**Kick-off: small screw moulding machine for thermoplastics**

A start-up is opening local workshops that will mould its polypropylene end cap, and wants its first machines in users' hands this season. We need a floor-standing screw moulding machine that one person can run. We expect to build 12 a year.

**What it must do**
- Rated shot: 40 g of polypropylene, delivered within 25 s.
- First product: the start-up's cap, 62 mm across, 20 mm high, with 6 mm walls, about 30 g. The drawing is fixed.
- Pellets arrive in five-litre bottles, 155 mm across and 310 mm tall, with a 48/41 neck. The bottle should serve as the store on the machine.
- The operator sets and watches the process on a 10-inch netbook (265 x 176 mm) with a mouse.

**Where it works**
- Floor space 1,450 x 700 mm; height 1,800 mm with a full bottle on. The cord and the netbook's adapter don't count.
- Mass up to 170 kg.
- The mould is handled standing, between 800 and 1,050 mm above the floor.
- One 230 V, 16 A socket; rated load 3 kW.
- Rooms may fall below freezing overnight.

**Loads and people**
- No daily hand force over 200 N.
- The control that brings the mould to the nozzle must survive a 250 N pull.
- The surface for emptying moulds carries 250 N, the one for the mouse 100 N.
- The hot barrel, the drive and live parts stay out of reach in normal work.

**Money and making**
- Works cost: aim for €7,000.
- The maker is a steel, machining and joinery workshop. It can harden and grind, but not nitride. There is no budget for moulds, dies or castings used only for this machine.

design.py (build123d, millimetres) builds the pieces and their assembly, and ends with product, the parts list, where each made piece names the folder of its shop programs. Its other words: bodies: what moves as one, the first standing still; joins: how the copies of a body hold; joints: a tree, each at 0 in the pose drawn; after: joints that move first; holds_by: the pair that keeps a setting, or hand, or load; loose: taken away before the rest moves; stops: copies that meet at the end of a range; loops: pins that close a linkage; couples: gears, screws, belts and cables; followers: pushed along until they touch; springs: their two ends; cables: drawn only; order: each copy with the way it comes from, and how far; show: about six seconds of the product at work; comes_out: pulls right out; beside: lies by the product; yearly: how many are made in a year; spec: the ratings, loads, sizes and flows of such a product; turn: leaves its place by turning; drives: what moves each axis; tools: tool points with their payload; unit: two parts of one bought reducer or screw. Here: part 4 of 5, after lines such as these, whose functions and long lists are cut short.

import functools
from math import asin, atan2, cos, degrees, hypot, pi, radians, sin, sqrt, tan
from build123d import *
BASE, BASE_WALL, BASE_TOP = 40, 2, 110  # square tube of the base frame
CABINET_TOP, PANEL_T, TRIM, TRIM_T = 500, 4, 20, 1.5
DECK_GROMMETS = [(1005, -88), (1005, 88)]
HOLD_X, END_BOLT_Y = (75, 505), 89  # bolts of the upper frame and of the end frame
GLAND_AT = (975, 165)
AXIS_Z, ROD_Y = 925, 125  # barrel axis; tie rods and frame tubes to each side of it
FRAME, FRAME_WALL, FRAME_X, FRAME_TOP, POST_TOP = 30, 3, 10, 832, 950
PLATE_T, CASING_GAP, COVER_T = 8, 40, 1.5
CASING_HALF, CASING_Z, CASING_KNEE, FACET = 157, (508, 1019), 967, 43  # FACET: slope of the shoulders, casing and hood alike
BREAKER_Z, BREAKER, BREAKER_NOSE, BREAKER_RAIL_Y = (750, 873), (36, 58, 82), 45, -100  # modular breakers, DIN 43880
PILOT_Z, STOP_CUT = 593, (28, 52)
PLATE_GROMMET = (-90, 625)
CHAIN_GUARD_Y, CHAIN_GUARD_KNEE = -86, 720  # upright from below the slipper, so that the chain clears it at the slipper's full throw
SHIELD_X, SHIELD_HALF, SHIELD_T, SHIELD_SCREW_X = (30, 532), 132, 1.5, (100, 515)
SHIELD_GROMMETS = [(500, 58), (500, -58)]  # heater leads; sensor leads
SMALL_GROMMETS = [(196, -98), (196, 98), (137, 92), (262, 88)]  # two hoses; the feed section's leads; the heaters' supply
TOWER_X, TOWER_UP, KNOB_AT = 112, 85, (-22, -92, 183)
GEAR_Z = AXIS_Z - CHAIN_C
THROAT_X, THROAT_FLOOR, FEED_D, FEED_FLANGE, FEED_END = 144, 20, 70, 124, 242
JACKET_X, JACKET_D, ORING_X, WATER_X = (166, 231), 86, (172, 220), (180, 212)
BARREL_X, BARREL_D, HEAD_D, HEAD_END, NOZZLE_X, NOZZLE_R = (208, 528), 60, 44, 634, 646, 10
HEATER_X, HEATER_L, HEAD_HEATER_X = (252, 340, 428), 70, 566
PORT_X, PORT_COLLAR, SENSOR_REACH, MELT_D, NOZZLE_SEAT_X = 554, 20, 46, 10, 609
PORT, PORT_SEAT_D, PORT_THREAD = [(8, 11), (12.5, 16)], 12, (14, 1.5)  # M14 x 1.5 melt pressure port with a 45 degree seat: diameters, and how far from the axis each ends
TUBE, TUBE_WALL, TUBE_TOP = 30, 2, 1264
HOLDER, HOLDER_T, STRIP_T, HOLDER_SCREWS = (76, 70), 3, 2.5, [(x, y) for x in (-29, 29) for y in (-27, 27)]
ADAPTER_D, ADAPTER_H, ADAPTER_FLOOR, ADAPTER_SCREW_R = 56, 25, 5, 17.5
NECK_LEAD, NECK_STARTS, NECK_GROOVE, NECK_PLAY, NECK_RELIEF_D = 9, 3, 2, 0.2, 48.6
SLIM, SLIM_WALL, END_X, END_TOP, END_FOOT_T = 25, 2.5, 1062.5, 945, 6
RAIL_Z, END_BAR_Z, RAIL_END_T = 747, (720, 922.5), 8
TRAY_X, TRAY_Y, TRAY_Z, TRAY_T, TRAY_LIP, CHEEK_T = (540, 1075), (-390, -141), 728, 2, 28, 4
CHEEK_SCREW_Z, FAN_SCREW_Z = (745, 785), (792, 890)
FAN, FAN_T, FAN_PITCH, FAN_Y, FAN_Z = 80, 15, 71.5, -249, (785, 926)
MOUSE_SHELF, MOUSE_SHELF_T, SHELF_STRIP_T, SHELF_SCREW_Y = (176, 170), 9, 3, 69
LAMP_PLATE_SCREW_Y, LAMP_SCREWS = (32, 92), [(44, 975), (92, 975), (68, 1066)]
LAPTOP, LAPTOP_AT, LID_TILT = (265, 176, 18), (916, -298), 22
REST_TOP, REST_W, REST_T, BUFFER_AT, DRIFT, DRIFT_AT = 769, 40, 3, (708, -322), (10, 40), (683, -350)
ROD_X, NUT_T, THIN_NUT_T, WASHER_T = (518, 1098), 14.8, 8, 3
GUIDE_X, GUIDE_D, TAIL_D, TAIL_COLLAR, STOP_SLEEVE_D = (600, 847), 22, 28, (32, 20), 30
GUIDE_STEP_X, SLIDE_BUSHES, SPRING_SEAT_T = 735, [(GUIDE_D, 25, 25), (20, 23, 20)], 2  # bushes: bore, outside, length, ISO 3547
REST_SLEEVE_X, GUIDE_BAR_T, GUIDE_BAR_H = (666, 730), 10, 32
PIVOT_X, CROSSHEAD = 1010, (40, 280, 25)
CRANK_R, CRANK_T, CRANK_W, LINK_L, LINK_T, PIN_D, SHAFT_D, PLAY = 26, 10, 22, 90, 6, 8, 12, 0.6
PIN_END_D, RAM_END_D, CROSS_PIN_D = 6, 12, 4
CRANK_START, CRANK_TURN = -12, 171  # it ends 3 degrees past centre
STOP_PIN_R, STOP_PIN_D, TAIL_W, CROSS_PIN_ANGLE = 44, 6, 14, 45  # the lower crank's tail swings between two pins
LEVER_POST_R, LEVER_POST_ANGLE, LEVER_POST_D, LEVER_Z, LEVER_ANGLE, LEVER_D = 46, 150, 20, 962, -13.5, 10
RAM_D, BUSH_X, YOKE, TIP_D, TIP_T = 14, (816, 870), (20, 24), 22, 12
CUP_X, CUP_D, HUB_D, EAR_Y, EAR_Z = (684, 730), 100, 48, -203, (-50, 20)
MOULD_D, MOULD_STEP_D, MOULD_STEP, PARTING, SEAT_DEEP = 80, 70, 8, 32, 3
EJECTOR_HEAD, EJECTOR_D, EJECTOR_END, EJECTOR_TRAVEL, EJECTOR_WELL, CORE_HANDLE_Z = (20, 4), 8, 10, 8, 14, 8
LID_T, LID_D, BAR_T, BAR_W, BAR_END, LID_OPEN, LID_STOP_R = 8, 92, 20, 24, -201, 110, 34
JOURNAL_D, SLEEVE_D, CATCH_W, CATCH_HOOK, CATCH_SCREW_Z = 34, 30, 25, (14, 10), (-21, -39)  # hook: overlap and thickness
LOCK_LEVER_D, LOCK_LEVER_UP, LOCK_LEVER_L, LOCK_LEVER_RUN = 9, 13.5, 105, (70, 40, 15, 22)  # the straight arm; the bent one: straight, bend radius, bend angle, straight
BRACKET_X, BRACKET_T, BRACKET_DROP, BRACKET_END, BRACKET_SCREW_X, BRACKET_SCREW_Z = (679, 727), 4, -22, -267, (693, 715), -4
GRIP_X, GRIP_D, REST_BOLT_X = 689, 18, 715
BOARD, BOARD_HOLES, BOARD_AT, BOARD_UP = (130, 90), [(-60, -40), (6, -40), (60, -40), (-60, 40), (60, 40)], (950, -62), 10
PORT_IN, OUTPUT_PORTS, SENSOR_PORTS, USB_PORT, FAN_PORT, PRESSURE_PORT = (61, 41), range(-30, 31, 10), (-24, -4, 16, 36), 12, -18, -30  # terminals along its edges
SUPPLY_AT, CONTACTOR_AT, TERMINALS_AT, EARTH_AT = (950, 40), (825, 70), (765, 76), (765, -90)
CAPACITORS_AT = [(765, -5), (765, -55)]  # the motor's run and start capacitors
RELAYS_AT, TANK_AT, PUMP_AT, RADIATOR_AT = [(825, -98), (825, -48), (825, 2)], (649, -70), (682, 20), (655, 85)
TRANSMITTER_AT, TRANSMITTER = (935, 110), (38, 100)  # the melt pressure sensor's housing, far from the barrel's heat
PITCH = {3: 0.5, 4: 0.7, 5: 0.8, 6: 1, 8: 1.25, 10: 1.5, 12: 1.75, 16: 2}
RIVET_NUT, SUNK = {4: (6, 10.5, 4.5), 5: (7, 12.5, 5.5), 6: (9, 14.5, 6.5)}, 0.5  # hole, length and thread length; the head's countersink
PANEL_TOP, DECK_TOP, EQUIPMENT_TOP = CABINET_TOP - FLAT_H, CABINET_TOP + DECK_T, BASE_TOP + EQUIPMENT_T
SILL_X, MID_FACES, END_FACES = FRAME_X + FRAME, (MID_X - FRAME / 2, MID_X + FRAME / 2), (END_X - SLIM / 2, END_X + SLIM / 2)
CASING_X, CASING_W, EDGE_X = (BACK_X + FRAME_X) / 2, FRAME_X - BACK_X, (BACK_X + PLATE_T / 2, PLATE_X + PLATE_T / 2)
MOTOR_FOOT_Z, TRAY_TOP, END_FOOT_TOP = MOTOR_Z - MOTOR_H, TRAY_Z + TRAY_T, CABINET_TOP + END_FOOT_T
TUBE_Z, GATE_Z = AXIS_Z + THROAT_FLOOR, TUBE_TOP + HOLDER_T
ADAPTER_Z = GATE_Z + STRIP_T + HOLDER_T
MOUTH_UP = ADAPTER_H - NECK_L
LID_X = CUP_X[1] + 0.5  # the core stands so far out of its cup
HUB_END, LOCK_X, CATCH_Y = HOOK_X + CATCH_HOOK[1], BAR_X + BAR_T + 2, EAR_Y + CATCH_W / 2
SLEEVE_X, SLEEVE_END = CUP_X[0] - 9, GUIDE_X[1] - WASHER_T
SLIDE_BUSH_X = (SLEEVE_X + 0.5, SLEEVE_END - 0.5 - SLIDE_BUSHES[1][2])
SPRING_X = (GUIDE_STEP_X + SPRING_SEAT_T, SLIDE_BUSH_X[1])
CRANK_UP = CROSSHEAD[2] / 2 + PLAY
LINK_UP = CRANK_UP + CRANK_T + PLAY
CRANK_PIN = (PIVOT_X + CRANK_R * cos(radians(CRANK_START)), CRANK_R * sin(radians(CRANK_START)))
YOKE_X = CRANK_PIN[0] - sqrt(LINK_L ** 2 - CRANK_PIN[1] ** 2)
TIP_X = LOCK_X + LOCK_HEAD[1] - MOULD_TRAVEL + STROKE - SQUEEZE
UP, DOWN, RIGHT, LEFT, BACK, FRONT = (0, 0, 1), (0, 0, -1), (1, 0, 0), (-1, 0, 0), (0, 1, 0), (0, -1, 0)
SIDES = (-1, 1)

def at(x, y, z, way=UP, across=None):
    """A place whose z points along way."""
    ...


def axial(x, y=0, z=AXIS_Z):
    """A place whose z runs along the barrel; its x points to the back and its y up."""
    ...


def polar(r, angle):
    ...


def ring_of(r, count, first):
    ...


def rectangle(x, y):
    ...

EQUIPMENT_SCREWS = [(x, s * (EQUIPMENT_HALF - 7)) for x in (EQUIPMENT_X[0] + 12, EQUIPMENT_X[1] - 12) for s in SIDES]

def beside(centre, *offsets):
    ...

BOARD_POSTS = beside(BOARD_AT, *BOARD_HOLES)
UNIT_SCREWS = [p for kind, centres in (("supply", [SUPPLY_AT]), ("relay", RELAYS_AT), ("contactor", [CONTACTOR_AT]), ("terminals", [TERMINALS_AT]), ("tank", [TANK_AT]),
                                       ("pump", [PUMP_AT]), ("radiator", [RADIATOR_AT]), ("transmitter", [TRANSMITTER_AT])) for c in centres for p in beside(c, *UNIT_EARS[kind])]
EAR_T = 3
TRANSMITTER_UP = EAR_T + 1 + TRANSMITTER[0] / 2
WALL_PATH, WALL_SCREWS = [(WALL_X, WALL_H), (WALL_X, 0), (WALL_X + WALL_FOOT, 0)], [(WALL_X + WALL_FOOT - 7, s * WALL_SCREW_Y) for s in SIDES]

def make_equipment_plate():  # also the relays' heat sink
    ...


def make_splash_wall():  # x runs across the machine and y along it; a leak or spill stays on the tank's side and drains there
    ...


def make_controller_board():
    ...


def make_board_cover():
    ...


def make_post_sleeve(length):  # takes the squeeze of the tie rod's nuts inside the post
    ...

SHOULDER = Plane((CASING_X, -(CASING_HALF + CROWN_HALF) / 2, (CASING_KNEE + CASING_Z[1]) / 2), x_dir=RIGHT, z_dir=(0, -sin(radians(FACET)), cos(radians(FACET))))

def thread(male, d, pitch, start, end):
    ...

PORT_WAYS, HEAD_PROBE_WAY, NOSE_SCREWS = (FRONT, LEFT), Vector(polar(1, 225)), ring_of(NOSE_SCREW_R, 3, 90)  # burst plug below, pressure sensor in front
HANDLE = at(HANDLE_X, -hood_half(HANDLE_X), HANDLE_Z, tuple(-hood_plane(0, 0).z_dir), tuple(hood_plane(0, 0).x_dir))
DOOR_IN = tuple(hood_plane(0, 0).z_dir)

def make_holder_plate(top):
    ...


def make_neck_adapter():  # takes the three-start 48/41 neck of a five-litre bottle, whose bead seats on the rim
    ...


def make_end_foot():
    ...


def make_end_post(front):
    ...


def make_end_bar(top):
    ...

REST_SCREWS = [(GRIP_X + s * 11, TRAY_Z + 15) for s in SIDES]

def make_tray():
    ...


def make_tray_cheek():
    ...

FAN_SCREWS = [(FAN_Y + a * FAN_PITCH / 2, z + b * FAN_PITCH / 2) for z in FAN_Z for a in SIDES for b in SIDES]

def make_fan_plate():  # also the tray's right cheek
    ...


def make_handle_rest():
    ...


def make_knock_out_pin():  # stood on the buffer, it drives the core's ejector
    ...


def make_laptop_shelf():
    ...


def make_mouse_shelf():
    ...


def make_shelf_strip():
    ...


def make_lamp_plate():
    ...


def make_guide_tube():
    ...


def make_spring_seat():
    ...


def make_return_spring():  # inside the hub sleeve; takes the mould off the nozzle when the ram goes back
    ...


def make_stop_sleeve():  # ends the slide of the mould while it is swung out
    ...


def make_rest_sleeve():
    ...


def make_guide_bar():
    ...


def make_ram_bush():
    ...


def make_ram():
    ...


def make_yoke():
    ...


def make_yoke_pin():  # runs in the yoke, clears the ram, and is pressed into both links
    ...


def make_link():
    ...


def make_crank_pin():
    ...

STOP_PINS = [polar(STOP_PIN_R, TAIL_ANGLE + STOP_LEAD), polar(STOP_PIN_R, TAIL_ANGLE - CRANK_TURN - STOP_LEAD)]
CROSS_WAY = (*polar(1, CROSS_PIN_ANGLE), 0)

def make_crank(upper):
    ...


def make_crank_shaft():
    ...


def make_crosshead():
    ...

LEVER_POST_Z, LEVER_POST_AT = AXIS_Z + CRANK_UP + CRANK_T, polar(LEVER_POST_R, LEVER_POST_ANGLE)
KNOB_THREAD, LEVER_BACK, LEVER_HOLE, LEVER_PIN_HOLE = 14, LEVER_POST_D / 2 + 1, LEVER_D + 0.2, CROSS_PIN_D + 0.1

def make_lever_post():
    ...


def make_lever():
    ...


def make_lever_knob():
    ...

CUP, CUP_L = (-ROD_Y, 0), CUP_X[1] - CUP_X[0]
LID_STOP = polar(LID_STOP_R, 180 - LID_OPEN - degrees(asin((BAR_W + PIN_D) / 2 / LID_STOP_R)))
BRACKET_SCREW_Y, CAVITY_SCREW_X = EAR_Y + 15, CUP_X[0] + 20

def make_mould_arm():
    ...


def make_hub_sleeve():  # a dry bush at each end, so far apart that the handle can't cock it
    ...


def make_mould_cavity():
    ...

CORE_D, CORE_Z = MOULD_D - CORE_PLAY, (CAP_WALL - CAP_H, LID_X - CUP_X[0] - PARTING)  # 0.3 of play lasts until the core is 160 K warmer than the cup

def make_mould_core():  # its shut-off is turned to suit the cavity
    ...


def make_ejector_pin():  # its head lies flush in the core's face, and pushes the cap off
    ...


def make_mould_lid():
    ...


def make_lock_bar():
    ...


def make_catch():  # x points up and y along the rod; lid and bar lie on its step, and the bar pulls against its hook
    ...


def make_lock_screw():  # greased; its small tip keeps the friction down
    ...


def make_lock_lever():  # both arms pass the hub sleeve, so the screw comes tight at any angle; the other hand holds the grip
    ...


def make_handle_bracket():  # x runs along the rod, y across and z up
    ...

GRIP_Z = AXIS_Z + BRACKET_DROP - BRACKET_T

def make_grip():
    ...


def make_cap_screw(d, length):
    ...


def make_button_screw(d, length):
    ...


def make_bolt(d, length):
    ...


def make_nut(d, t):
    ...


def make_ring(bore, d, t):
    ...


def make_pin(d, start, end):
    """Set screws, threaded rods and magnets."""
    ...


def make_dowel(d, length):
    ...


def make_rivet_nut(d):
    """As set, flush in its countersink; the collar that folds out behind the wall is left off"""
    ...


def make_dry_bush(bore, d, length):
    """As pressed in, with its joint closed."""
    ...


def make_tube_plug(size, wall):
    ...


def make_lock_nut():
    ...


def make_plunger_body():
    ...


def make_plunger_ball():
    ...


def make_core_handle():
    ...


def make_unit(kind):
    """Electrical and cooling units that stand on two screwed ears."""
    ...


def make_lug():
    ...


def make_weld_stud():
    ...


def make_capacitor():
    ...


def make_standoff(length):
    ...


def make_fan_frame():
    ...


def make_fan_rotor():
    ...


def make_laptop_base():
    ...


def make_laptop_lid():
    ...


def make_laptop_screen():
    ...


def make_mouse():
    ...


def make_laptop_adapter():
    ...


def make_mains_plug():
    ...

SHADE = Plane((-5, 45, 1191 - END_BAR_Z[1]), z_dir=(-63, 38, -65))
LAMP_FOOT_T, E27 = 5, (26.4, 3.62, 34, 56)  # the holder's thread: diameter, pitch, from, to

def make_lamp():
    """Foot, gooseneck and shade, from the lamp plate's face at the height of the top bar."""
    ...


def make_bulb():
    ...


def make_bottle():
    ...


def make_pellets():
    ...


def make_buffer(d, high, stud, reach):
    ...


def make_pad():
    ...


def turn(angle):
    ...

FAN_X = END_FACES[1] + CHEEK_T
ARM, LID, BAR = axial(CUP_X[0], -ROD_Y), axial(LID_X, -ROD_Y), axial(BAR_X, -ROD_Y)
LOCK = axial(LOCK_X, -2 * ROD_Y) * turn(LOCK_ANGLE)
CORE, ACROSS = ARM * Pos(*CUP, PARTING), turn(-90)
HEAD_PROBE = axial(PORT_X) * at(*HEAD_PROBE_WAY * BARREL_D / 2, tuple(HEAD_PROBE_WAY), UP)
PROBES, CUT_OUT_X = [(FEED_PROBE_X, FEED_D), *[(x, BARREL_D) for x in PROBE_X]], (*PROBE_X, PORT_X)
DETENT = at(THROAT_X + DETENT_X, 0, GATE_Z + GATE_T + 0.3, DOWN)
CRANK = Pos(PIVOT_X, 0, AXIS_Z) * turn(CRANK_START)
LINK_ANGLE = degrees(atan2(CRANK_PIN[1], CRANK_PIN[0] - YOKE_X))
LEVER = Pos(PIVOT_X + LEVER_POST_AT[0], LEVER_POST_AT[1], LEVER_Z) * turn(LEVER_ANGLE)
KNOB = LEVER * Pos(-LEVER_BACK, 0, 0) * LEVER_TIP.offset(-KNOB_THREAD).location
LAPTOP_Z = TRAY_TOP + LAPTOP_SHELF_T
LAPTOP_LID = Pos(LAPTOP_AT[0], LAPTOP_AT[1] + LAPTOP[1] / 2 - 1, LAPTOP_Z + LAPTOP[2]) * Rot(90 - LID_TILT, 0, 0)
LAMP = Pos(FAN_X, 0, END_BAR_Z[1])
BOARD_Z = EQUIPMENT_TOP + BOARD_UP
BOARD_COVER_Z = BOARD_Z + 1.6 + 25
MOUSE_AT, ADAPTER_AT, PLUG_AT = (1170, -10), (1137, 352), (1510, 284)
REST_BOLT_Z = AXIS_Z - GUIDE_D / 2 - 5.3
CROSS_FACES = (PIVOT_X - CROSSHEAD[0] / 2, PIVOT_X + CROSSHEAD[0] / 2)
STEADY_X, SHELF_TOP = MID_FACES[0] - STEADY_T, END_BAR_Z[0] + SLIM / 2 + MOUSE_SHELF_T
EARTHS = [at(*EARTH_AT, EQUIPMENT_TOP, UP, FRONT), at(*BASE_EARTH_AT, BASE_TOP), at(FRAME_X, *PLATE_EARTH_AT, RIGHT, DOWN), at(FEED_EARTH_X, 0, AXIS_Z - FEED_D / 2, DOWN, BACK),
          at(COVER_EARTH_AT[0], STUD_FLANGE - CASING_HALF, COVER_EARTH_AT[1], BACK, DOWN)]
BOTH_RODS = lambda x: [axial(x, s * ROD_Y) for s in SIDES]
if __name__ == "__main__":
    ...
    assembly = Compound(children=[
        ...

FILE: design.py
        Pos(THROAT_X, 0, GATE_Z + STRIP_T) * make_holder_plate(True),  # Holder top-1
        DETENT * make_plunger_body(),  # Detent body-1
        DETENT * make_plunger_ball(),  # Detent ball-1
        *[Pos(THROAT_X + x, y, ADAPTER_Z) * make_cap_screw(4, 16) for x, y in HOLDER_SCREWS],  # Holder screw
        *[at(THROAT_X + x, y, TUBE_TOP, DOWN) * make_nut(4, 3.2) for x, y in HOLDER_SCREWS],  # Holder nut
        Pos(THROAT_X, 0, ADAPTER_Z) * make_neck_adapter(),  # Neck adapter-1
        *[Pos(THROAT_X + x, y, ADAPTER_Z + ADAPTER_FLOOR) * make_button_screw(3, 8) for x, y in ring_of(ADAPTER_SCREW_R, 3, 90)],  # Adapter screw
        Pos(THROAT_X, 0, ADAPTER_Z + MOUTH_UP) * make_bottle(),  # Bottle-1
        Pos(THROAT_X, 0, ADAPTER_Z + MOUTH_UP) * make_pellets(),  # Pellets-1
        # End frame, tray and shelves
        Pos(END_X, 0, CABINET_TOP) * make_end_foot(),  # End foot-1
        *[Pos(END_X, s * END_BOLT_Y, END_FOOT_TOP) * make_bolt(8, 20) for s in SIDES],  # End foot bolt
        Pos(END_X, -ROD_Y, END_FOOT_TOP) * make_end_post(True),  # Front end post-1
        Pos(END_X, ROD_Y, END_FOOT_TOP) * make_end_post(False),  # Rear end post-1
        *[p * make_post_sleeve(SLIM - 2 * SLIM_WALL) for p in BOTH_RODS(END_FACES[0] + SLIM_WALL)],  # End post sleeve
        *[Pos(END_X, s * ROD_Y, END_TOP) * make_tube_plug(SLIM, SLIM_WALL) for s in SIDES],  # End post plug
        Pos(END_X, 0, END_BAR_Z[0]) * make_end_bar(False),  # Shelf bar-1
        Pos(END_X, 0, END_BAR_Z[1]) * make_end_bar(True),  # Top bar-1
        *[axial(x, s * ROD_Y, RAIL_Z) * make_bolt(8, 40) for x, s in ((FAN_X, -1), (END_FACES[1], 1))],  # Rail bolt
        Pos(0, 0, TRAY_Z) * make_tray(),  # Tray-1
        axial(TRAY_X[0] - CHEEK_T, 0, TRAY_Z) * make_tray_cheek(),  # Tray cheek-1
        *[at(TRAY_X[0], -ROD_Y, z, LEFT) * make_rivet_nut(6) for z in CHEEK_SCREW_Z],  # Cheek rivet nut
        *[at(TRAY_X[0] - CHEEK_T, -ROD_Y, z, LEFT) * make_button_screw(6, 20) for z in CHEEK_SCREW_Z],  # Cheek screw
        axial(TRAY_X[1], 0, TRAY_Z) * make_fan_plate(),  # Fan plate-1
        *[axial(END_FACES[1], -ROD_Y, z) * make_rivet_nut(5) for z in FAN_SCREW_Z],  # Fan plate rivet nut
        *[axial(FAN_X, -ROD_Y, z) * make_cap_screw(5, 16) for z in FAN_SCREW_Z],  # Fan plate screw
        *[axial(FAN_X, FAN_Y, z) * make_fan_frame() for z in FAN_Z],  # Fan frame
        *[axial(FAN_X, FAN_Y, z) * make_fan_rotor() for z in FAN_Z],  # Fan rotor
        *[axial(FAN_X + FAN_T, *p) * make_button_screw(4, 20) for p in FAN_SCREWS],  # Fan screw
        Pos(GRIP_X, TRAY_Y[0], TRAY_Z) * make_handle_rest(),  # Handle rest-1
        *[at(x, TRAY_Y[0] - REST_T, z, FRONT) * make_button_screw(4, 10) for x, z in REST_SCREWS],  # Rest screw
        *[at(x, TRAY_Y[0] + TRAY_T, z, BACK) * make_nut(4, 3.2) for x, z in REST_SCREWS],  # Rest screw nut
        at(GRIP_X, -3 * ROD_Y, REST_TOP, DOWN) * make_pad(),  # Rest pad-1
        Pos(*BUFFER_AT, TRAY_TOP) * make_buffer(40, 26, 6, 12),  # Knock-out buffer-1
        at(*BUFFER_AT, TRAY_Z, DOWN) * make_nut(6, 5.2),  # Buffer nut-1
        axial(*DRIFT_AT, TRAY_TOP + DRIFT[0] / 2) * make_knock_out_pin(),  # Knock-out pin-1
        Pos(0, 0, TRAY_TOP) * make_laptop_shelf(),  # Laptop shelf-1
        Pos(*LAPTOP_AT, LAPTOP_Z) * make_laptop_base(),  # Laptop base-1
        LAPTOP_LID * make_laptop_lid(),  # Laptop lid-1
        LAPTOP_LID * make_laptop_screen(),  # Laptop screen-1
        Pos(END_X, 0, END_BAR_Z[0] + SLIM / 2) * make_mouse_shelf(),  # Mouse shelf-1
        Pos(END_X, 0, SHELF_TOP) * make_shelf_strip(),  # Shelf strip-1
        *[Pos(END_X, s * SHELF_SCREW_Y, SHELF_TOP - MOUSE_SHELF_T) * make_rivet_nut(5) for s in SIDES],  # Shelf rivet nut
        *[Pos(END_X, s * SHELF_SCREW_Y, SHELF_TOP + SHELF_STRIP_T) * make_button_screw(5, 25) for s in SIDES],  # Shelf screw
        Pos(*MOUSE_AT, SHELF_TOP) * make_mouse(),  # Mouse-1
        axial(END_FACES[1], 0, END_BAR_Z[1]) * make_lamp_plate(),  # Lamp plate-1
        *[axial(END_FACES[1], y, END_BAR_Z[1]) * make_rivet_nut(5) for y in LAMP_PLATE_SCREW_Y],  # Lamp plate rivet nut
        *[axial(FAN_X, y, END_BAR_Z[1]) * make_cap_screw(5, 16) for y in LAMP_PLATE_SCREW_Y],  # Lamp plate screw
        LAMP * make_lamp(),  # Lamp-1
        LAMP * SHADE.location * make_bulb(),  # Bulb-1
        *[axial(FAN_X + LAMP_FOOT_T, *p) * make_button_screw(4, 10) for p in LAMP_SCREWS],  # Lamp screw
        Pos(*ADAPTER_AT) * make_laptop_adapter(),  # Laptop adapter-1
        axial(*PLUG_AT, 18.5) * make_mains_plug(),  # Mains plug-1
        # Tie rods; the nuts count front, rear
        *[p * make_pin(16, ROD_X[0] - ROD_X[1], 0) for p in BOTH_RODS(ROD_X[1])],  # Tie rod
        *[p * make_ring(17, 30, WASHER_T) for x in (MID_FACES[0] - WASHER_T, END_FACES[1]) for p in BOTH_RODS(x)],  # Rod washer
        *[p * make_nut(16, NUT_T) for x in (MID_FACES[0] - WASHER_T - NUT_T, MID_FACES[1], CROSS_FACES[0] - NUT_T, END_FACES[1] + WASHER_T) for p in BOTH_RODS(x)],  # Rod nut
        *[p * make_nut(16, THIN_NUT_T) for x in (GUIDE_X[1] + GUIDE_BAR_T, CROSS_FACES[1], END_FACES[0] - THIN_NUT_T) for p in BOTH_RODS(x)],  # Thin nut
        axial(GUIDE_X[0] - THIN_NUT_T, -ROD_Y) * make_nut(16, THIN_NUT_T),  # Thin nut-7
        *[axial(x, ROD_Y) * make_nut(16, THIN_NUT_T) for x in (GUIDE_X[1] - THIN_NUT_T, REST_SLEEVE_X[1], REST_SLEEVE_X[0] - THIN_NUT_T)],  # Thin nut
        axial(0, -ROD_Y) * make_guide_tube(),  # Guide tube-1
        axial(SLEEVE_END, -ROD_Y) * make_ring(17, 30, WASHER_T),  # Rod washer-5
        axial(GUIDE_STEP_X, -ROD_Y) * make_spring_seat(),  # Spring seat-1
        axial(SPRING_X[0], -ROD_Y) * make_return_spring(),  # Return spring-1
        axial(0, -ROD_Y) * make_stop_sleeve(),  # Stop sleeve-1
        axial(0, ROD_Y) * make_rest_sleeve(),  # Rest sleeve-1
        axial(GUIDE_X[1]) * make_guide_bar(),  # Guide bar-1
        axial(0) * make_ram_bush(),  # Ram bush-1
        axial(GUIDE_X[1] + GUIDE_BAR_T) * make_nut(20, 10),  # Bush nut-1
        # Toggle
        axial(YOKE_X) * make_ram(),  # Ram-1
        axial(YOKE_X - YOKE[0] / 2) * make_yoke(),  # Yoke-1
        at(TIP_X + TIP_T, 0, AXIS_Z, LEFT) * make_buffer(TIP_D, TIP_T, 8, 20),  # Ram tip-1
        axial(TIP_X + TIP_T) * make_nut(8, 6.8),  # Tip nut-1
        Pos(PIVOT_X, 0, AXIS_Z) * make_crosshead(),  # Crosshead-1
        *[Pos(PIVOT_X + x, y, AXIS_Z - CROSSHEAD[2] / 2 - 9) * make_dowel(STOP_PIN_D, 24) for x, y in STOP_PINS],  # Stop pin
        CRANK * make_crank_shaft(),  # Crank shaft-1
        CRANK * Pos(0, 0, CRANK_UP) * make_crank(True),  # Upper crank-1
        CRANK * Pos(0, 0, -CRANK_UP - CRANK_T) * make_crank(False),  # Lower crank-1
        *[CRANK * at(*polar(-10, CROSS_PIN_ANGLE), s * (CRANK_UP + CRANK_T / 2), CROSS_WAY, UP) * make_dowel(CROSS_PIN_D, 20) for s in SIDES],  # Cross pin
        *[at(*CRANK_PIN, AXIS_Z + s * CRANK_UP, (0, 0, s)) * make_crank_pin() for s in SIDES],  # Crank pin
        *[Pos(YOKE_X, 0, AXIS_Z + z) * turn(LINK_ANGLE) * make_link() for z in (-LINK_UP - LINK_T, LINK_UP)],  # Link
        Pos(YOKE_X, 0, AXIS_Z) * make_yoke_pin(),  # Yoke pin-1
        LEVER * Pos(0, 0, LEVER_POST_Z - LEVER_Z) * make_lever_post(),  # Lever post-1
        LEVER * Pos(-LEVER_BACK, 0, 0) * make_lever(),  # Lever-1
        LEVER * Pos(0, 0, -10) * make_dowel(CROSS_PIN_D, 20),  # Lever pin-1
        KNOB * make_lever_knob(),  # Lever knob-1
        # Mould arm
        ARM * make_mould_arm(),  # Mould arm-1
        axial(0, -ROD_Y) * make_hub_sleeve(),  # Hub sleeve-1
        axial(SLIDE_BUSH_X[0], -ROD_Y) * make_dry_bush(*SLIDE_BUSHES[0]),  # Hub bush-1
        axial(SLIDE_BUSH_X[1], -ROD_Y) * make_dry_bush(*SLIDE_BUSHES[1]),  # Tail bush-1
        ARM * Pos(0, 0, -7) * make_lock_nut(),  # Hub nut-1
        ARM * Pos(*LID_STOP, CUP_L - 16) * make_dowel(PIN_D, 40),  # Lid stop-1
        ARM * Pos(*CUP) * make_mould_cavity(),  # Mould cavity-1
        Pos(CAVITY_SCREW_X, -2 * ROD_Y, AXIS_Z + (MOULD_D - 0.05) / 2 + 30) * make_cap_screw(6, 30),  # Cavity screw-1
        CORE * make_mould_core(),  # Mould core-1
        CORE * make_ejector_pin(),  # Ejector pin-1
        CORE * Pos(0, 0, EJECTOR_END) * make_button_screw(5, 8),  # Ejector screw-1
        CORE * at(0, -CORE_D / 2, CORE_HANDLE_Z, FRONT) * make_core_handle(),  # Core handle-1
        LID * make_mould_lid(),  # Mould lid-1
        Pos(LID_X + LID_T / 2, -2 * ROD_Y, AXIS_Z + LID_D / 2 - 10 + 45) * make_cap_screw(5, 45),  # Lid pin-1
        Pos(LID_X + LID_T / 2, -2 * ROD_Y, AXIS_Z + LID_D / 2) * turn(30) * make_nut(5, 2.7),  # Lid nut-1
        BAR * make_lock_bar(),  # Lock bar-1
        at(CUP_X[1], EAR_Y - ROD_Y, AXIS_Z, BACK, UP) * make_catch(),  # Catch-1
        *[at(CUP_X[0], CATCH_Y - ROD_Y, AXIS_Z + z, LEFT) * make_cap_screw(10, 60) for z in CATCH_SCREW_Z],  # Catch screw
        LOCK * make_lock_screw(),  # Lock screw-1
        LOCK * at(LOCK_LEVER_L, 0, LOCK_LEVER_UP, FRONT, LEFT) * make_lock_lever(),  # Lock lever-1
        LOCK * at(0, LOCK_LEVER_D / 2 + 8, LOCK_LEVER_UP, BACK) * make_pin(5, -8, 0),  # Lock set screw-1
        Pos(0, -ROD_Y, AXIS_Z) * make_handle_bracket(),  # Handle bracket-1
        *[Pos(x, BRACKET_SCREW_Y - ROD_Y, AXIS_Z + EAR_Z[1] + BRACKET_T) * make_bolt(6, 16) for x in BRACKET_SCREW_X],  # Bracket bolt
        *[at(x, EAR_Y - BRACKET_T - ROD_Y, AXIS_Z + BRACKET_SCREW_Z, FRONT) * make_bolt(6, 12) for x in BRACKET_SCREW_X],  # Bracket side bolt
        at(GRIP_X, -3 * ROD_Y, GRIP_Z, DOWN) * make_grip(),  # Grip-1
        Pos(GRIP_X, -3 * ROD_Y, GRIP_Z + BRACKET_T) * make_button_screw(6, 16),  # Grip screw-1
        Pos(REST_BOLT_X, -3 * ROD_Y, REST_BOLT_Z) * make_bolt(8, 50),  # Rest bolt-1
        at(REST_BOLT_X, -3 * ROD_Y, GRIP_Z, DOWN) * make_nut(8, 6.8),  # Rest nut-1
        Pos(REST_BOLT_X, -3 * ROD_Y, GRIP_Z + BRACKET_T) * make_nut(8, 4),  # Rest lock nut-1
        # Electrics and cooling
        Pos(0, 0, BASE_TOP) * make_equipment_plate(),  # Equipment plate-1
        *[Pos(*p, BASE_TOP) * make_rivet_nut(5) for p in EQUIPMENT_SCREWS],  # Equipment rivet nut
        *[Pos(*p, EQUIPMENT_TOP) * make_cap_screw(5, 20) for p in EQUIPMENT_SCREWS],  # Equipment screw
        Pos(*SUPPLY_AT, EQUIPMENT_TOP) * make_unit("supply"),  # Power supply-1
        *[Pos(*p, EQUIPMENT_TOP) * make_unit("relay") for p in RELAYS_AT],  # Heater relay
        Pos(*CONTACTOR_AT, EQUIPMENT_TOP) * make_unit("contactor"),  # Contactor-1
        Pos(*TERMINALS_AT, EQUIPMENT_TOP) * make_unit("terminals"),  # Terminal block-1
        Pos(*TANK_AT, EQUIPMENT_TOP) * make_unit("tank"),  # Coolant tank-1
        Pos(*PUMP_AT, EQUIPMENT_TOP) * make_unit("pump"),  # Coolant pump-1
        Pos(*RADIATOR_AT, EQUIPMENT_TOP) * make_unit("radiator"),  # Radiator-1
        Pos(*TRANSMITTER_AT, EQUIPMENT_TOP) * make_unit("transmitter"),  # Pressure transmitter-1
        *[Pos(*p, EQUIPMENT_TOP + EAR_T) * make_button_screw(4, 8) for p in UNIT_SCREWS],  # Unit screw
        Pos(0, 0, EQUIPMENT_TOP) * ACROSS * make_splash_wall(),  # Splash wall-1
        *[Pos(*p, EQUIPMENT_TOP + SHIELD_T) * make_button_screw(4, 8) for p in WALL_SCREWS],  # Wall screw
        *[p * make_ring(4.3, 8, 0.5) for p in EARTHS],  # Earth washer
        *[p * Pos(0, 0, 0.5) * make_lug() for p in EARTHS],  # Earth lug
        *[EARTHS[k] * Pos(0, 0, 1.3) * make_cap_screw(4, 8) for k in (0, 2, 3)],  # Earth screw
        EARTHS[1] * make_rivet_nut(4),  # Earth rivet nut-1
        EARTHS[1] * Pos(0, 0, 1.3) * make_cap_screw(4, 12),  # Base earth screw-1
        EARTHS[4] * make_weld_stud(),  # Earth stud-1
        EARTHS[4] * Pos(0, 0, 1.3) * make_nut(4, 3.2),  # Earth nut-1
        Pos(*CAPACITORS_AT[0], EQUIPMENT_TOP) * make_capacitor(),  # Motor capacitor-1
        Pos(*CAPACITORS_AT[1], EQUIPMENT_TOP) * make_capacitor(),  # Start capacitor-1
        *[at(*p, BASE_TOP, DOWN) * make_nut(8, 6.8) for p in CAPACITORS_AT],  # Capacitor nut
        *[Pos(*p, EQUIPMENT_TOP) * make_standoff(BOARD_UP) for p in BOARD_POSTS],  # Board standoff
        Pos(*BOARD_AT, BOARD_Z) * make_controller_board(),  # Controller board-1
        *[Pos(*p, BOARD_Z + 1.6) * make_standoff(25) for p in BOARD_POSTS],  # Cover standoff
        Pos(*BOARD_AT, BOARD_COVER_Z) * make_board_cover(),  # Board cover-1
        *[Pos(*p, BOARD_COVER_Z + 3) * make_button_screw(3, 8) for p in BOARD_POSTS],  # Board screw
    ])


# ---- The product ---------------------------------------------------------------------------------------------------
STEEL, S355, C45, ALLOY, STAINLESS, BRONZE = ("mild steel S235", "structural steel S355", "steel C45", "alloy steel 42CrMo4", "stainless steel 304", "phosphor bronze")
BLACK, BROWN, CREAM, WOOD, ZINC = "#1b1a19 paint", "#4b2317 paint", "#efe2c4 paint", "#d3803c paint", "zinc steel"


def made(material, finish, *names, **more):
    return {n: {"folder": n.lower().replace(" ", "_").replace("-", "_"), "material": material, "finish": finish, **more} for n in names}


def standard(size, *names, **more):
    return {n: {"bought": size, **({"finish": ZINC} if size.startswith(("ISO7380", "ISO4762")) else {}), **more} for n in names}


def unit(name, sold_as, material, finish, grams, **more):
    return {name: {"bought": sold_as, "material": material, "finish": finish, "grams": grams, **more}}


def tapping(d, start, end, male=False, pitch=None):
    return {"male": male, "d": d, "pitch": pitch or PITCH[d], "from": list(start), "to": list(end)}


def dowel(name, d, length):
    return unit(name, f"hardened dowel pin {d} m6 x {length}, steel, ISO 8734", "hardened steel, 60 HRC", "ground steel", round(0.00616 * d * d * length, 1))


def rivet_nuts(d, *uses):
    _, length, threaded = RIVET_NUT[d]
    return {f"{use} rivet nut": {"bought": f"blind rivet nut M{d}, reduced head, sheet 0.5-3, steel", "material": ZINC, "finish": ZINC, "grams": {4: 1.1, 5: 1.6, 6: 3.4}[d],
                                 "threads": [tapping(d, (0, 0, threaded - length), (0, 0, -length))]} for use in uses}


def copies(name, last, first=1):
    return [f"{name}-{k}" for k in range(first, last + 1)]


def one(*names):
    return [n if n.rpartition("-")[2].isdigit() else n + "-1" for n in names]


def put(names, way=UP, travel=60, **more):
    """One step: a name, or a list of copies that come together."""
    return {"put": names if isinstance(names, list) else [names] if names[0] == "@" else one(names), "from": list(way), "travel": travel, **more}


def each(names, way=UP, travel=60):
    return [put(n, way, travel) for n in names]


def moved_in(names, *path):
    return {"put": [names] if isinstance(names, str) else names, "path": [list(p) for p in path]}


def in_place(names, how):
    return {"put": one(*names), "in_place": how}


def group(name, first, *steps):
    return {"group": name, "steps": [{"put": one(*first) if isinstance(first, list) else one(first)}, *steps]}


def joined(how, *pairs):
    return [[*one(a, b), how] for a, b in pairs]


def hinge(name, moves, point, axis, on="frame", **more):
    return {"name": name, "type": "hinge", "on": on, "moves": moves, "at": list(point), "axis": list(axis), **more}


def cable(d, finish, *corners):
    """Straight runs from corner to corner, joined by bends of a little over three diameters."""
    points = [Vector(p) for p in corners]
    ways = [(b - a).normalized() for a, b in zip(points, points[1:])]
    stations = [(points[0], ways[0])]
    for p, u, v in zip(points[1:], ways, ways[1:]):
        back = 3.4 * d * tan(radians(u.get_angle(v)) / 2)
        stations += [(p - u * back, u), (p + v * back, v)]
    return {"d": d, "finish": finish, "through": [["frame", [round(c, 2) for c in p], [round(c, 4) for c in w]] for p, w in stations + [(points[-1], ways[-1])]]}


def over(place, x, y, z):
    """A point measured from a unit on the equipment plate."""
    return place[0] + x, place[1] + y, EQUIPMENT_TOP + z


MOTOR = "single-phase induction motor, IEC 90L B3, 230 V 1.5 kW 1420 rpm, with thermal protector, centrifugal switch and terminals for start and run capacitors"
PELLETS = "polypropylene pellets in a five-litre ribbed PET bottle, 48/41 neck"
GEARBOX = "four-speed change gearbox with shift lever, ratios 3.75, 2.30, 1.49, 1, flange and foot, 25 mm keyed shafts on their own bearings"
BALL_PLUNGER = "ball plunger M4 x 9, slot, steel, 4 to 9 N"
NETBOOK, AXIAL_FAN = "netbook, 10.1 inch", "brushless fan motor with impeller, 80 x 80 x 15, 24 V 2 W"
STOP_SWITCH, LEVELLER = "no-volt release stop and start switch 230 V 16 A, clip-in", "levelling machine foot 64 mm, M12, with rubber pad"
BEARINGS = ("deep groove ball bearing 6206-2RS C3, 30 x 62 x 16", "deep groove ball bearing 6009-2RS C3, 45 x 75 x 16", "thrust ball bearing 51207, 35 x 62 x 18")
WHEEL_THREAD = lambda bore, hub, z: [tapping(6, (0, hub / 2, z), (0, bore / 2, z))]
PORT_PIECE_THREADS = [thread(True, *PORT_THREAD, PORT[1][1] + 2, BARREL_D / 2 + 1)]
PORT_THREADS = [tapping(PORT_THREAD[0], *[Vector(way) * r + Vector(0, 0, PORT_X) for r in (BARREL_D / 2, PORT[1][1])], pitch=PORT_THREAD[1]) for way in PORT_WAYS]
STANDOFF_THREADS = lambda length: [tapping(3, (0, 0, 0), (0, 0, -6), True), tapping(3, (0, 0, length), (0, 0, length - 7))]
GEAR_DROP = GEAR_Z - CABINET_TOP - FRAME
HOOD_BOARDS = ["Hood crown", "Hood rear shoulder", "Hood rear band", "Hood front shoulder", "Hood front band", "Nose crown", "Nose rear shoulder", "Nose rear band",
               "Nose front shoulder", "Nose front band"]
RIVETED = {"Deck": ["Front top rail", "Rear top rail"] * 3, "Back": [f"Rear post-{k}" for k in (1, 1, 2, 2, 3, 3)], "Shield": ["Front head rail", "Rear head rail"] * 2,
           "Skirt": ["Front head rail"] * 2 + ["Rear head rail"] * 2, "Service": ["Rear casing post"] * 2 + ["Rear rod post"] * 2, "Earth": ["Rear base rail"],
           "Equipment": ["Front base rail", "Rear base rail"] * 2, "Fan plate": ["Front end post"] * 2, "Lamp plate": ["Top bar"] * 2, "Shelf": ["Shelf bar"] * 2,
           "Cheek": ["Front rod post"] * 2, "Steady": ["Steady tie"] * 2}
ROD_AXIS, BARREL_AXIS, CUP_AXIS = (CUP_X[0], -ROD_Y, AXIS_Z), (0, 0, AXIS_Z), (LOCK_X, -2 * ROD_Y, AXIS_Z)
CRANK_ACROSS, LEVER_WAY = (*polar(-1, CRANK_START + CROSS_PIN_ANGLE), 0), tuple(LEVER.x_axis.direction)
SHOULDER_WAY, DOOR_OUT, HEAD_PROBE_OUT = tuple(SHOULDER.z_dir), tuple(HANDLE.z_axis.direction), HEAD_PROBE.z_axis.direction
BOARD_PORT_Z, DUCT_Z, EARTH_WIRE = BOARD_UP + 8, 445, "#6fae2e plastic"
HEATER_WIRE, SENSOR_WIRE, MAINS_WIRE, SIGNAL_WIRE, HOSE = "#d9d2c0 glass-braided silicone", "#2f8f4a glass-braided silicone", "black rubber", "grey plastic", "#2c55a8 plastic"

ORDER = [
    # Cabinet frame, welded
    {"put": one("Front base rail")}, put("Leg-1", LEFT), put("Leg-2", RIGHT), put(copies("Motor bearer", 2), BACK), put("Rear base rail", BACK),
    *[put([f"Leg cap-{k}", f"Leg cap-{k + 2}"], way) for k, way in ((1, FRONT), (2, BACK))], put(copies("Foot plate", 4), DOWN),
    put(copies("Front post", 3) + copies("Rear post", 3)), put(one("Front top rail", "Rear top rail")), put("Left top end", LEFT), put("Right top end", RIGHT), put("Top tie"),
    put(copies("Equipment rivet nut", 4) + one("Earth rivet nut"), UP, 15), put(copies("Deck rivet nut", 6), UP, 15), put(copies("Back rivet nut", 6), BACK, 15),
    *each(["Earth washer-2", "Earth lug-2", "Base earth screw"], UP, 15),
    *[put([f"Foot cup-{k}", f"Foot pad-{k}"], DOWN, 30) for k in range(1, 5)],
    # Motor on its jack bolts
    put(copies("Jack bolt", 4), DOWN, 130), moved_in("Floor guard-1", (0, 0, 95), (-620, 0, 0)),
    put(copies("Jack nut", 4), UP, 95), put(copies("Jack nut", 8, 5)), put("Motor plate"), put(copies("Jack nut", 12, 9), UP, 20),
    group("motor", ["Motor housing", "Motor shaft"], put("Motor pulley", RIGHT), put("Wheel set screw-1", FRONT, 15)),
    moved_in("@motor", (0, 0, 30), (0, 330, 0)), put(copies("Motor screw", 4), UP, 200),
    # Electrics and cooling, built up on their plate
    group("equipment", "Equipment plate", put(one("Power supply", "Contactor", "Terminal block", "Coolant tank", "Coolant pump", "Radiator", "Pressure transmitter") + copies("Heater relay", 3)),
          put(copies("Unit screw", len(UNIT_SCREWS)), UP, 30), put("Splash wall"), put(copies("Wall screw", 2), UP, 15), *each(["Earth washer", "Earth lug", "Earth screw", "Motor capacitor", "Start capacitor"], UP, 15),
          put(copies("Capacitor nut", len(CAPACITORS_AT)), DOWN, 15),
          put(copies("Board standoff", len(BOARD_POSTS)), UP, 15), put("Controller board"),
          put(copies("Cover standoff", len(BOARD_POSTS)), UP, 15), put("Board cover"), put(copies("Board screw", len(BOARD_POSTS)), UP, 15)),
    moved_in("@equipment", (0, 0, 15), (0, 330, 0)), *[moved_in([f"Equipment screw-{k}", f"Equipment screw-{k + 2}"], (0, 0, 25), (0, y, 0)) for k, y in ((1, -60), (2, 60))],
    put("Deck"), put(copies("Deck screw", 6), UP, 15), put(copies("Deck grommet", 2), UP, 10),
    # Upper frame, welded, with gearbox, spindle and chain
    group("spindle", "Spindle", put("Thrust shaft washer", LEFT, 100), put(one("Front bearing inner", "Front bearing outer"), RIGHT)),
    group("screw", "Plasticising screw", put("Screw key", UP, 10)),
    group("casing front", "Casing front", *each(["Earth stud", "Earth washer-5", "Earth lug-5", "Earth nut"], BACK, 15),
          put(one("Stop switch", "Stop key"), SHOULDER_WAY, 30), put("Pilot lamp", FRONT, 25)),

    group("drive head", "Front rod post", put(one("Frame tie", "Steady tie"), BACK), put("Rear rod post", BACK), put(copies("Sill", 2) + one("Front head rail", "Rear head rail"), LEFT),
          put("Gearbox bearer"), put(one("Front casing post", "Rear casing post"), LEFT), put("Drive plate", LEFT), put("Chain guard", LEFT), put(copies("Clamp rail", 2), RIGHT), put(copies("Rail end", 2), RIGHT),
          put("Bulkhead", RIGHT, 490), put(copies("Rod post sleeve", 2)), put(copies("Rod post plug", 2), UP, 15),
          put(copies("Shield rivet nut", 4), UP, 15), put(copies("Skirt rivet nut", 2), FRONT, 15), put(copies("Skirt rivet nut", 4, 3) + copies("Service rivet nut", 4), BACK, 15),
          moved_in(copies("Steady rivet nut", 2), (-20, 0, 0), (0, 0, 150)), put(copies("Cheek rivet nut", 2), LEFT, 20),
          *each(["Earth washer-3", "Earth lug-3", "Earth screw-2"], RIGHT, 15),
          put(copies("Casing spacer", 4) + copies("Breaker rail", 2), LEFT), put(copies("Spacer screw", 4) + copies("Breaker rail screw", 4), RIGHT, 25), put("Plate grommet", RIGHT, 15),
          moved_in(one("Gearbox case", "Gearbox input", "Gearbox output", "Gear lever"), (50, 0, 0), (0, 0, 500)), put(copies("Gearbox bolt", 4), LEFT, 25),
          put(copies("Gearbox foot bolt", 2), DOWN), moved_in("Gearbox pulley-1", (42, 0, 0), (0, -280, 0)), put("Wheel set screw-2", FRONT, 15),
          moved_in("Heat shield-1", (-10, KNOB_AT[1], 108), (0, 0, 120)), put(copies("Shield screw", 4) + copies("Shield grommet", 2) + copies("Small grommet", 4), UP, 12),
          put("Bearing housing", RIGHT), put(copies("Housing bolt", 4), LEFT, 25), *each(["Thrust housing washer", "Thrust balls"], RIGHT, 70), put("@spindle", RIGHT, 150),
          put(one("Rear bearing inner", "Rear bearing outer"), LEFT), put("Bearing circlip", LEFT), put("Spindle spacer", LEFT), put("Sprocket key-1", UP, 10), put("Sprocket key-2", DOWN, 10),
          put(one("Large sprocket", "Small sprocket"), LEFT), put(copies("Wheel set screw", 4, 3), BACK, 20), in_place(["Chain"], "opened"),
          *each(["Chain slipper", "Slipper washer", "Slipper screw"], LEFT), put(copies("Breaker", 2), FRONT), put("Back plate", LEFT), put(copies("Spacer screw", 8, 5), LEFT, 25),
          put("Casing floor", DOWN), put(copies("Floor screw", 4), DOWN, 15), put("@casing front", FRONT, 90), put("Casing rear", BACK), put("Casing top"),
          put(copies("Top screw", 8), UP, 15), put(copies("Cover screw", 4), FRONT, 15), put(copies("Cover screw", 8, 5), BACK, 15)),
    put("@drive head"), put(copies("Sill bolt", 4), UP, 65), put(copies("Frame nut", 4), DOWN, 25), in_place(["Belt"], "wound"),  # looped over the pulleys by hand
    # The screw; feed section, barrel and nozzle are slid over it
    put("@screw", RIGHT, 75), put("Shank set screw", BACK, 50), put("Access plug", BACK, 15),
    group("feed", "Feed section", put("Shaft seal", LEFT, 15), put("O-ring-1", RIGHT, 70), put("O-ring-2", RIGHT, 20),
          *each(["Earth washer-4", "Earth lug-4", "Earth screw-3"], DOWN, 15)),
    put("@feed", RIGHT, 430), put(copies("Feed screw", 6), RIGHT, 35), put("Cooling jacket", RIGHT, 355), put("Jacket set screw", UP, 12),
    put("Hose nipple-1", FRONT, 12), put("Hose nipple-2", BACK, 12), moved_in("Door baffle-1", (290, 0, 0), (0, 0, 200)), put(copies("Baffle screw", 3), RIGHT, 15),
    put("Barrel", RIGHT, 315), *each(copies("Barrel heater", 3), RIGHT, 280),
    put("Barrel insulation", RIGHT, 280), put("Barrel steady", UP, 160), *[moved_in(copies(n, 2), (-30, 0, 0), (0, 0, -60), (0, 280, 0)) for n in ("Steady washer", "Steady bolt")],
    put("Nozzle head", RIGHT, 40), put("Head heater", RIGHT, 85), put("Head insulation", RIGHT, 105),
    moved_in(copies("Thermocouple", 3), (0, 0, -32), (0, -170, 0)), put("Thermocouple-4", tuple(HEAD_PROBE_OUT), 12), put(copies("Thermal cut-out", 3), BACK, 35),
    moved_in("Burst plug-1", (0, 0, -30), (0, 70, 0), (0, 0, 150)),
    put("Pressure sensor", FRONT, 30), put("Nozzle", RIGHT, 30), put("Nose shield", RIGHT, 15), put(copies("Nose screw", 3), RIGHT, 15),
    moved_in("Nose floor-1", (2, 0, 0), (0, 0, -60)), put(copies("Nose floor screw", 2), RIGHT, 15), put(copies("Nose floor nut", 2), LEFT, 10),
    # Hood and hopper
    group("hood", "Hood crown", put("Hood rear shoulder", BACK), put("Hood rear band", BACK), put("Hood front shoulder", FRONT), put("Hood front band", FRONT),
          *each(HOOD_BOARDS[5:], RIGHT), put(one("Front ledge", "Rear ledge"), DOWN), put(copies("Hood skirt", 2), DOWN),
          put("Door stop", DOOR_IN, 15), put("Door stop-2", UP, 15), put(one("Door magnet-2", "Door magnet-4"), DOOR_OUT, 10)),
    put("@hood", UP, 220), put(copies("Skirt screw", 2), FRONT, 20), put(copies("Skirt screw", 4, 3), BACK, 20),
    group("hopper", "Feed tube", put("Holder base"), put(copies("Gate strip", 2)), put("Gate"), put("Holder top"), put(copies("Holder screw", 4), UP, 20),
          put(copies("Holder nut", 4), DOWN, 10), put(one("Detent body", "Detent ball"), UP, 15), put("Neck adapter"), put(copies("Adapter screw", 3), UP, 35)),
    put("@hopper", UP, 90), put("Tube screw", FRONT, 20),
    # Mould arm and toggle, built up on the tie rods
    group("core", "Mould core", put("Ejector pin", LEFT, 30), put("Ejector screw", RIGHT, 20), put("Core handle", DOWN, 15)),
    group("sleeve", "Hub sleeve", put("Tail bush", RIGHT, 25), put("Return spring", LEFT, 155), put("Spring seat", LEFT, 70), put("Guide tube", LEFT, 175), put("Hub bush", LEFT, 75)),
    group("mould", "Mould arm", put(one("Mould cavity", "Lid stop"), RIGHT), put("Cavity screw", UP, 15), put("@core", RIGHT), put("Mould lid", RIGHT),
          group("lid pin", "Lid pin", put("Lid nut", DOWN, 15)), put("@lid pin", UP, 15),
          put("Lock bar", RIGHT), put("@sleeve", RIGHT, 135), put("Hub nut", LEFT, 60), put("Catch", RIGHT), put(copies("Catch screw", 2), LEFT, 70),
          put("Lock screw", RIGHT, 25), put("Lock lever", tuple(-LOCK.x_axis.direction), 125), put("Lock set screw", tuple(LOCK.y_axis.direction), 15),
          put("Handle bracket"), put(copies("Bracket bolt", 2), UP, 20), put(copies("Bracket side bolt", 2), FRONT, 15), put("Grip", DOWN), put("Grip screw", UP, 20),
          group("rest", "Rest bolt", put("Rest lock nut", DOWN)), put("@rest"), put("Rest nut", DOWN, 45)),
    group("ram", "Guide bar", put("Ram bush", LEFT, 25), put("Bush nut", RIGHT, 20), put("Ram", RIGHT, 100), put("Yoke", RIGHT, 25),
          group("tip", "Ram tip", put("Tip nut", RIGHT, 25)), put("@tip", LEFT, 20)),
    group("upper crank", "Upper crank", put("Lever post"), put("Crank pin-2", UP, 15)), group("lower crank", "Lower crank", put("Crank pin-1", DOWN, 15)),
    group("clamp", "Crosshead", put(copies("Stop pin", 2), DOWN, 20), put("Crank shaft"), put("@upper crank"), put("@lower crank", DOWN), put(copies("Cross pin", 2), CRANK_ACROSS, 25),
          put(copies("Tie rod", 2), LEFT, 110), *[put(copies("Thin nut", k + 1, k), RIGHT, 70) for k in (3, 5)], put(copies("Rod nut", 6, 5), LEFT, 475),
          put(copies("Thin nut", 2), LEFT, 350), put("@ram", LEFT, 342), put("Yoke pin"), put("Link-1", DOWN, 15), put("Link-2", UP, 15),
          put("Lever", LEVER_WAY, 25), put("Lever pin", UP, 25), put("Lever knob", tuple(KNOB.z_axis.direction), 20),
          *each(["Rod washer-5", "@mould", "Stop sleeve", "Thin nut-7", "Thin nut-8", "Thin nut-9", "Rest sleeve", "Thin nut-10"], LEFT, 335), put(copies("Rod nut", 4, 3), LEFT, 70)),
    put("@clamp", RIGHT), put(copies("Rod washer", 2), LEFT, 25), put(copies("Rod nut", 2), LEFT, 22),
    # End frame, tray and shelves
    group("end frame", "End foot", put("Front end post"), put(one("Shelf bar", "Top bar"), BACK), put("Rear end post", BACK), put(copies("End post sleeve", 2)),
          put(copies("End post plug", 2), UP, 15), put(copies("Fan plate rivet nut", 2) + copies("Lamp plate rivet nut", 2), RIGHT, 15), put(copies("Shelf rivet nut", 2), UP, 15)),
    put("@end frame", RIGHT), put(copies("End foot bolt", 2), UP, 40), put(copies("Frame nut", 6, 5), DOWN, 25), put(copies("Rod washer", 4, 3), RIGHT, 25), put(copies("Rod nut", 8, 7), RIGHT, 25),
    group("tray", "Tray", put("Tray cheek", LEFT), put("Fan plate", RIGHT), put("Handle rest", FRONT), put(copies("Rest screw", 2), FRONT, 15),
          moved_in(copies("Rest screw nut", 2), (0, 40, 0), (0, 0, 80)), put("Rest pad"),
          put("Knock-out buffer"), put("Buffer nut", DOWN, 15), *[put([f"Fan frame-{k}", f"Fan rotor-{k}"], RIGHT) for k in (1, 2)], put(copies("Fan screw", 8), RIGHT, 25)),
    put("@tray", FRONT, 300), put(copies("Cheek screw", 2), LEFT, 25), put(copies("Rail bolt", 2) + copies("Fan plate screw", 2), RIGHT, 45),
    *each(["Mouse shelf", "Shelf strip"], RIGHT), put(copies("Shelf screw", 2), UP, 30), put("Lamp plate", RIGHT), put(copies("Lamp plate screw", 2), RIGHT, 20),
    put("Lamp", UP, 130), moved_in(copies("Lamp screw", 2), (60, 0, 0)), moved_in("Lamp screw-3", (10.5, 0, 0), (0, 60, 0)),
    put("Bulb", tuple(SHADE.z_dir), 85),
    # Panels, and what is set down last
    put("Cabinet front", FRONT), put("Cabinet end-1", LEFT), put("Cabinet end-2", RIGHT), put("Side panel", FRONT),
    put("Service panel", BACK), put(copies("Service screw", 4), BACK, 20),
    group("back", "Cabinet back", put("Cable gland", BACK, 12), put("Gland nut", FRONT, 8)), put("@back", BACK), put(copies("Back screw", 6), BACK, 20),
    *[put(f"Corner trim-{k + 1}", (*way, 0), 30) for k, way in enumerate(rectangle(SIDES, SIDES))],
    group("door", "Door band", put("Door shoulder"), put("Door handle", DOOR_OUT), put(copies("Handle screw", 2) + one("Door magnet-1", "Door magnet-3"), DOOR_IN, 15)), put("@door", DOOR_OUT, 120),
    put(one("Bottle", "Pellets"), UP, 2 * NECK_LEAD, lead=NECK_LEAD, at=(THROAT_X, 0, ADAPTER_Z)),
    moved_in("Laptop shelf-1", (0, 0, 30), (0, -260, 0)), moved_in(one("Laptop base", "Laptop lid", "Laptop screen"), (0, 0, 18), (0, -260, 0)),
    put(one("Mouse", "Laptop adapter", "Mains plug")), moved_in("Knock-out pin-1", (0, 0, 5), (-90, 0, 0), (0, 0, 250)),
]


def from_barrel(d, finish, x, z, level, grommet, duct_z, *rest):
    """A lead from under the barrel, down through a grommet of the heat shield and along the top of the cabinet."""
    return cable(d, finish, (x, 0, z), (x, 0, level), (*grommet, level), (*grommet, duct_z), *rest)


def down_to(point, z):
    return (point[0], point[1], z), point


def board_port(x, y, out):
    """The last two corners of a lead that comes down beside the controller and turns into a terminal."""
    return over(BOARD_AT, x + 22 * out[0], y + 22 * out[1], BOARD_PORT_Z), over(BOARD_AT, x, y, BOARD_PORT_Z)


def from_board(x, y, out, z, end):
    beside_it, port = board_port(x, y, out)
    return cable(4, SIGNAL_WIRE, port, *down_to(beside_it, z)[::-1], *down_to(end, z))


def through_deck(k, x, y, z=DUCT_Z):
    return [(DECK_GROMMETS[k][0] + x, DECK_GROMMETS[k][1] + y, h) for h in (DECK_TOP + 70, z)]


def way_in(y, z, x):
    """From the casing through the drive plate's grommet, and down into the cabinet."""
    return [(-31, PLATE_GROMMET[0] + y, PLATE_GROMMET[1] + z), (x, PLATE_GROMMET[0] + y, PLATE_GROMMET[1] + z)]


def terminal(k):
    return over(TERMINALS_AT, 13 * (2 * (k % 2) - 1), 9 * (k // 2) - 22.5, 36)


def lug_end(k, further=0):
    return tuple((EARTHS[k] * Pos(15 + further, 0, 2.7)).position)


def switch_terminal(x, along):
    return tuple(SHOULDER.from_local_coords((x, along, COVER_T - 26)))


def cut_out_end(k, side, out=0):
    return CUT_OUT_X[k] + 3 * side, BARREL_D / 2 + 14 + out, AXIS_Z


def transmitter_end(side, out=0):
    return over(TRANSMITTER_AT, side * (TRANSMITTER[1] / 2 + out), 0, TRANSMITTER_UP)


def to_sensor_port(k, z):
    return (BOARD_AT[0] + SENSOR_PORTS[k], BOARD_AT[1] - PORT_IN[1] - 22, z), *board_port(SENSOR_PORTS[k], -PORT_IN[1], FRONT)


HOT_WAYS, SENSOR_WAYS = beside(SHIELD_GROMMETS[0], *ring_of(6, 5, 180)), beside(SHIELD_GROMMETS[1], *ring_of(6, 4, 180))
HEATER_LEADS = [(x + HEATER_L / 2, AXIS_Z - BARREL_D / 2 - 16) for x in HEATER_X] + [(HEAD_HEATER_X + 25, AXIS_Z - HEAD_D / 2 - 16)]
PROBE_LEADS = [(x, AXIS_Z - d / 2 - 18) for x, d in PROBES]
BREAKER_ENDS = [(z - BREAKER[2] / 2, z + BREAKER[2] / 2) for z in BREAKER_Z]
NIPPLE_Y, LAPTOP_SIDE, FAN_RIM = JACKET_D / 2 + 22, LAPTOP_AT[0] + LAPTOP[0] / 2, FAN / 2 - 0.2
HEAD_PROBE_END, FEED_WAY = HEAD_PROBE.position + HEAD_PROBE_OUT * 18, (SMALL_GROMMETS[2][0] + 4.5, SMALL_GROMMETS[2][1])
CABLES = [  # cables are tied to the frame and hoses clipped on their barbs; ties, clips and the netbook's angled plugs aren't drawn
    cable(8, "white plastic", (*PLUG_AT, 18.5), (PLUG_AT[0] - 70, PLUG_AT[1], 4.5), (1150, 268, 4.5), (GLAND_AT[0], 262, 4.5), (GLAND_AT[0], 225, GLAND_AT[1]),
          (GLAND_AT[0], 118, GLAND_AT[1]), (860, 118, 215), *down_to(terminal(11), 215)),
    cable(8, MAINS_WIRE, *down_to(terminal(0), DUCT_Z)[::-1], (660, -109, DUCT_Z), (85, -109, DUCT_Z), *way_in(3.5, -3, 85)[::-1], (-31, -86.5, 680), (-31, -91.7, CHAIN_GUARD_KNEE),
          (-31, -91.7, 890), (-31, -95, 920), (-31, -95, 965), switch_terminal(-9, 17)),
    cable(4, MAINS_WIRE, *down_to((-10, -126, BREAKER_ENDS[1][1]), switch_terminal(8, -18.7)[2])),
    cable(4, MAINS_WIRE, switch_terminal(8, 9), (-10, -92, 965), (-10, -92, 812), *down_to((-10, -121, BREAKER_ENDS[0][1]), 812)),
    cable(4, MAINS_WIRE, (CASING_X, -120, BREAKER_ENDS[0][0]), (CASING_X, -120, PILOT_Z), (CASING_X, 20 - CASING_HALF - COVER_T, PILOT_Z)),
    cable(8, MAINS_WIRE, (-31, -107, BREAKER_ENDS[0][0]), (-31, -107, 697), (-31, -95, 662), *way_in(-5, 0, 65), (65, -95, 475), (110, -119, DUCT_Z), (700, -119, DUCT_Z),
          *down_to(over(CONTACTOR_AT, -10, -8, 78), DUCT_Z)),
    cable(8, MAINS_WIRE, *down_to(over(CONTACTOR_AT, -10, 8, 78), 385)[::-1], (740, 118, 385), (321, 118, 385), (321, 49, 385)),
    *[cable(6, MAINS_WIRE, *down_to(over(p, 0, 0, 95), z)[::-1], (600, -104, z), (321, -104, z), (321, -49, z)) for p, z in zip(CAPACITORS_AT, (385, 370))],
    # The heaters' supply runs through the three cut-outs, one after the other, and then to the relays
    cable(5, HEATER_WIRE, (-20, -135, BREAKER_ENDS[1][0]), (-20, -135, 812), (-20, -91, 812), (-20, -91, CHAIN_GUARD_KNEE), (-20, PLATE_GROMMET[0] + 3, PLATE_GROMMET[1] + 5), way_in(3, 5, SMALL_GROMMETS[3][0])[1],
          (SMALL_GROMMETS[3][0], -87, 790), (*SMALL_GROMMETS[3], 790), (*SMALL_GROMMETS[3], AXIS_Z), cut_out_end(0, -1, 44), cut_out_end(0, -1)),
    cable(4, HEATER_WIRE, cut_out_end(0, 1), cut_out_end(0, 1, 28), cut_out_end(1, -1, 28), cut_out_end(1, -1)),
    cable(4, HEATER_WIRE, cut_out_end(1, 1), cut_out_end(1, 1, 28), cut_out_end(2, -1, 16), cut_out_end(2, -1)),
    cable(4, HEATER_WIRE, cut_out_end(2, 1), cut_out_end(2, 1, 15), (*cut_out_end(2, 1, 15)[:2], 880), (cut_out_end(2, 1)[0], 42, 850), (528, 42, 850), (*HOT_WAYS[0], 850),
          (*HOT_WAYS[0], 410), *down_to(over(RELAYS_AT[1], -14, 12, 23), 410)),
    *[cable(4, HEATER_WIRE, *down_to(over(RELAYS_AT[1], -6, 14 * s, 23), 158)[::-1], *down_to(over(RELAYS_AT[1 + s], -6, 0, 23), 158)) for s in SIDES],
    *[from_barrel(4, HEATER_WIRE, x, z, z - 15, way, 415 + 5 * k, *down_to(over(RELAYS_AT[relay], -14, y, 23), 415 + 5 * k))
      for k, ((x, z), way, relay, y) in enumerate(zip(HEATER_LEADS, HOT_WAYS[1:], (0, 1, 1, 2), (-12, -14, -8, -12)))],
    from_barrel(4, SENSOR_WIRE, *PROBE_LEADS[0], 852, FEED_WAY, 472, (170, 114, 472), (520, 114, 472), *to_sensor_port(0, 472)),
    *[from_barrel(4, SENSOR_WIRE, *PROBE_LEADS[k], 859, SENSOR_WAYS[k - 1], 456 + 4 * k, *to_sensor_port(k, 456 + 4 * k)) for k in (1, 2)],
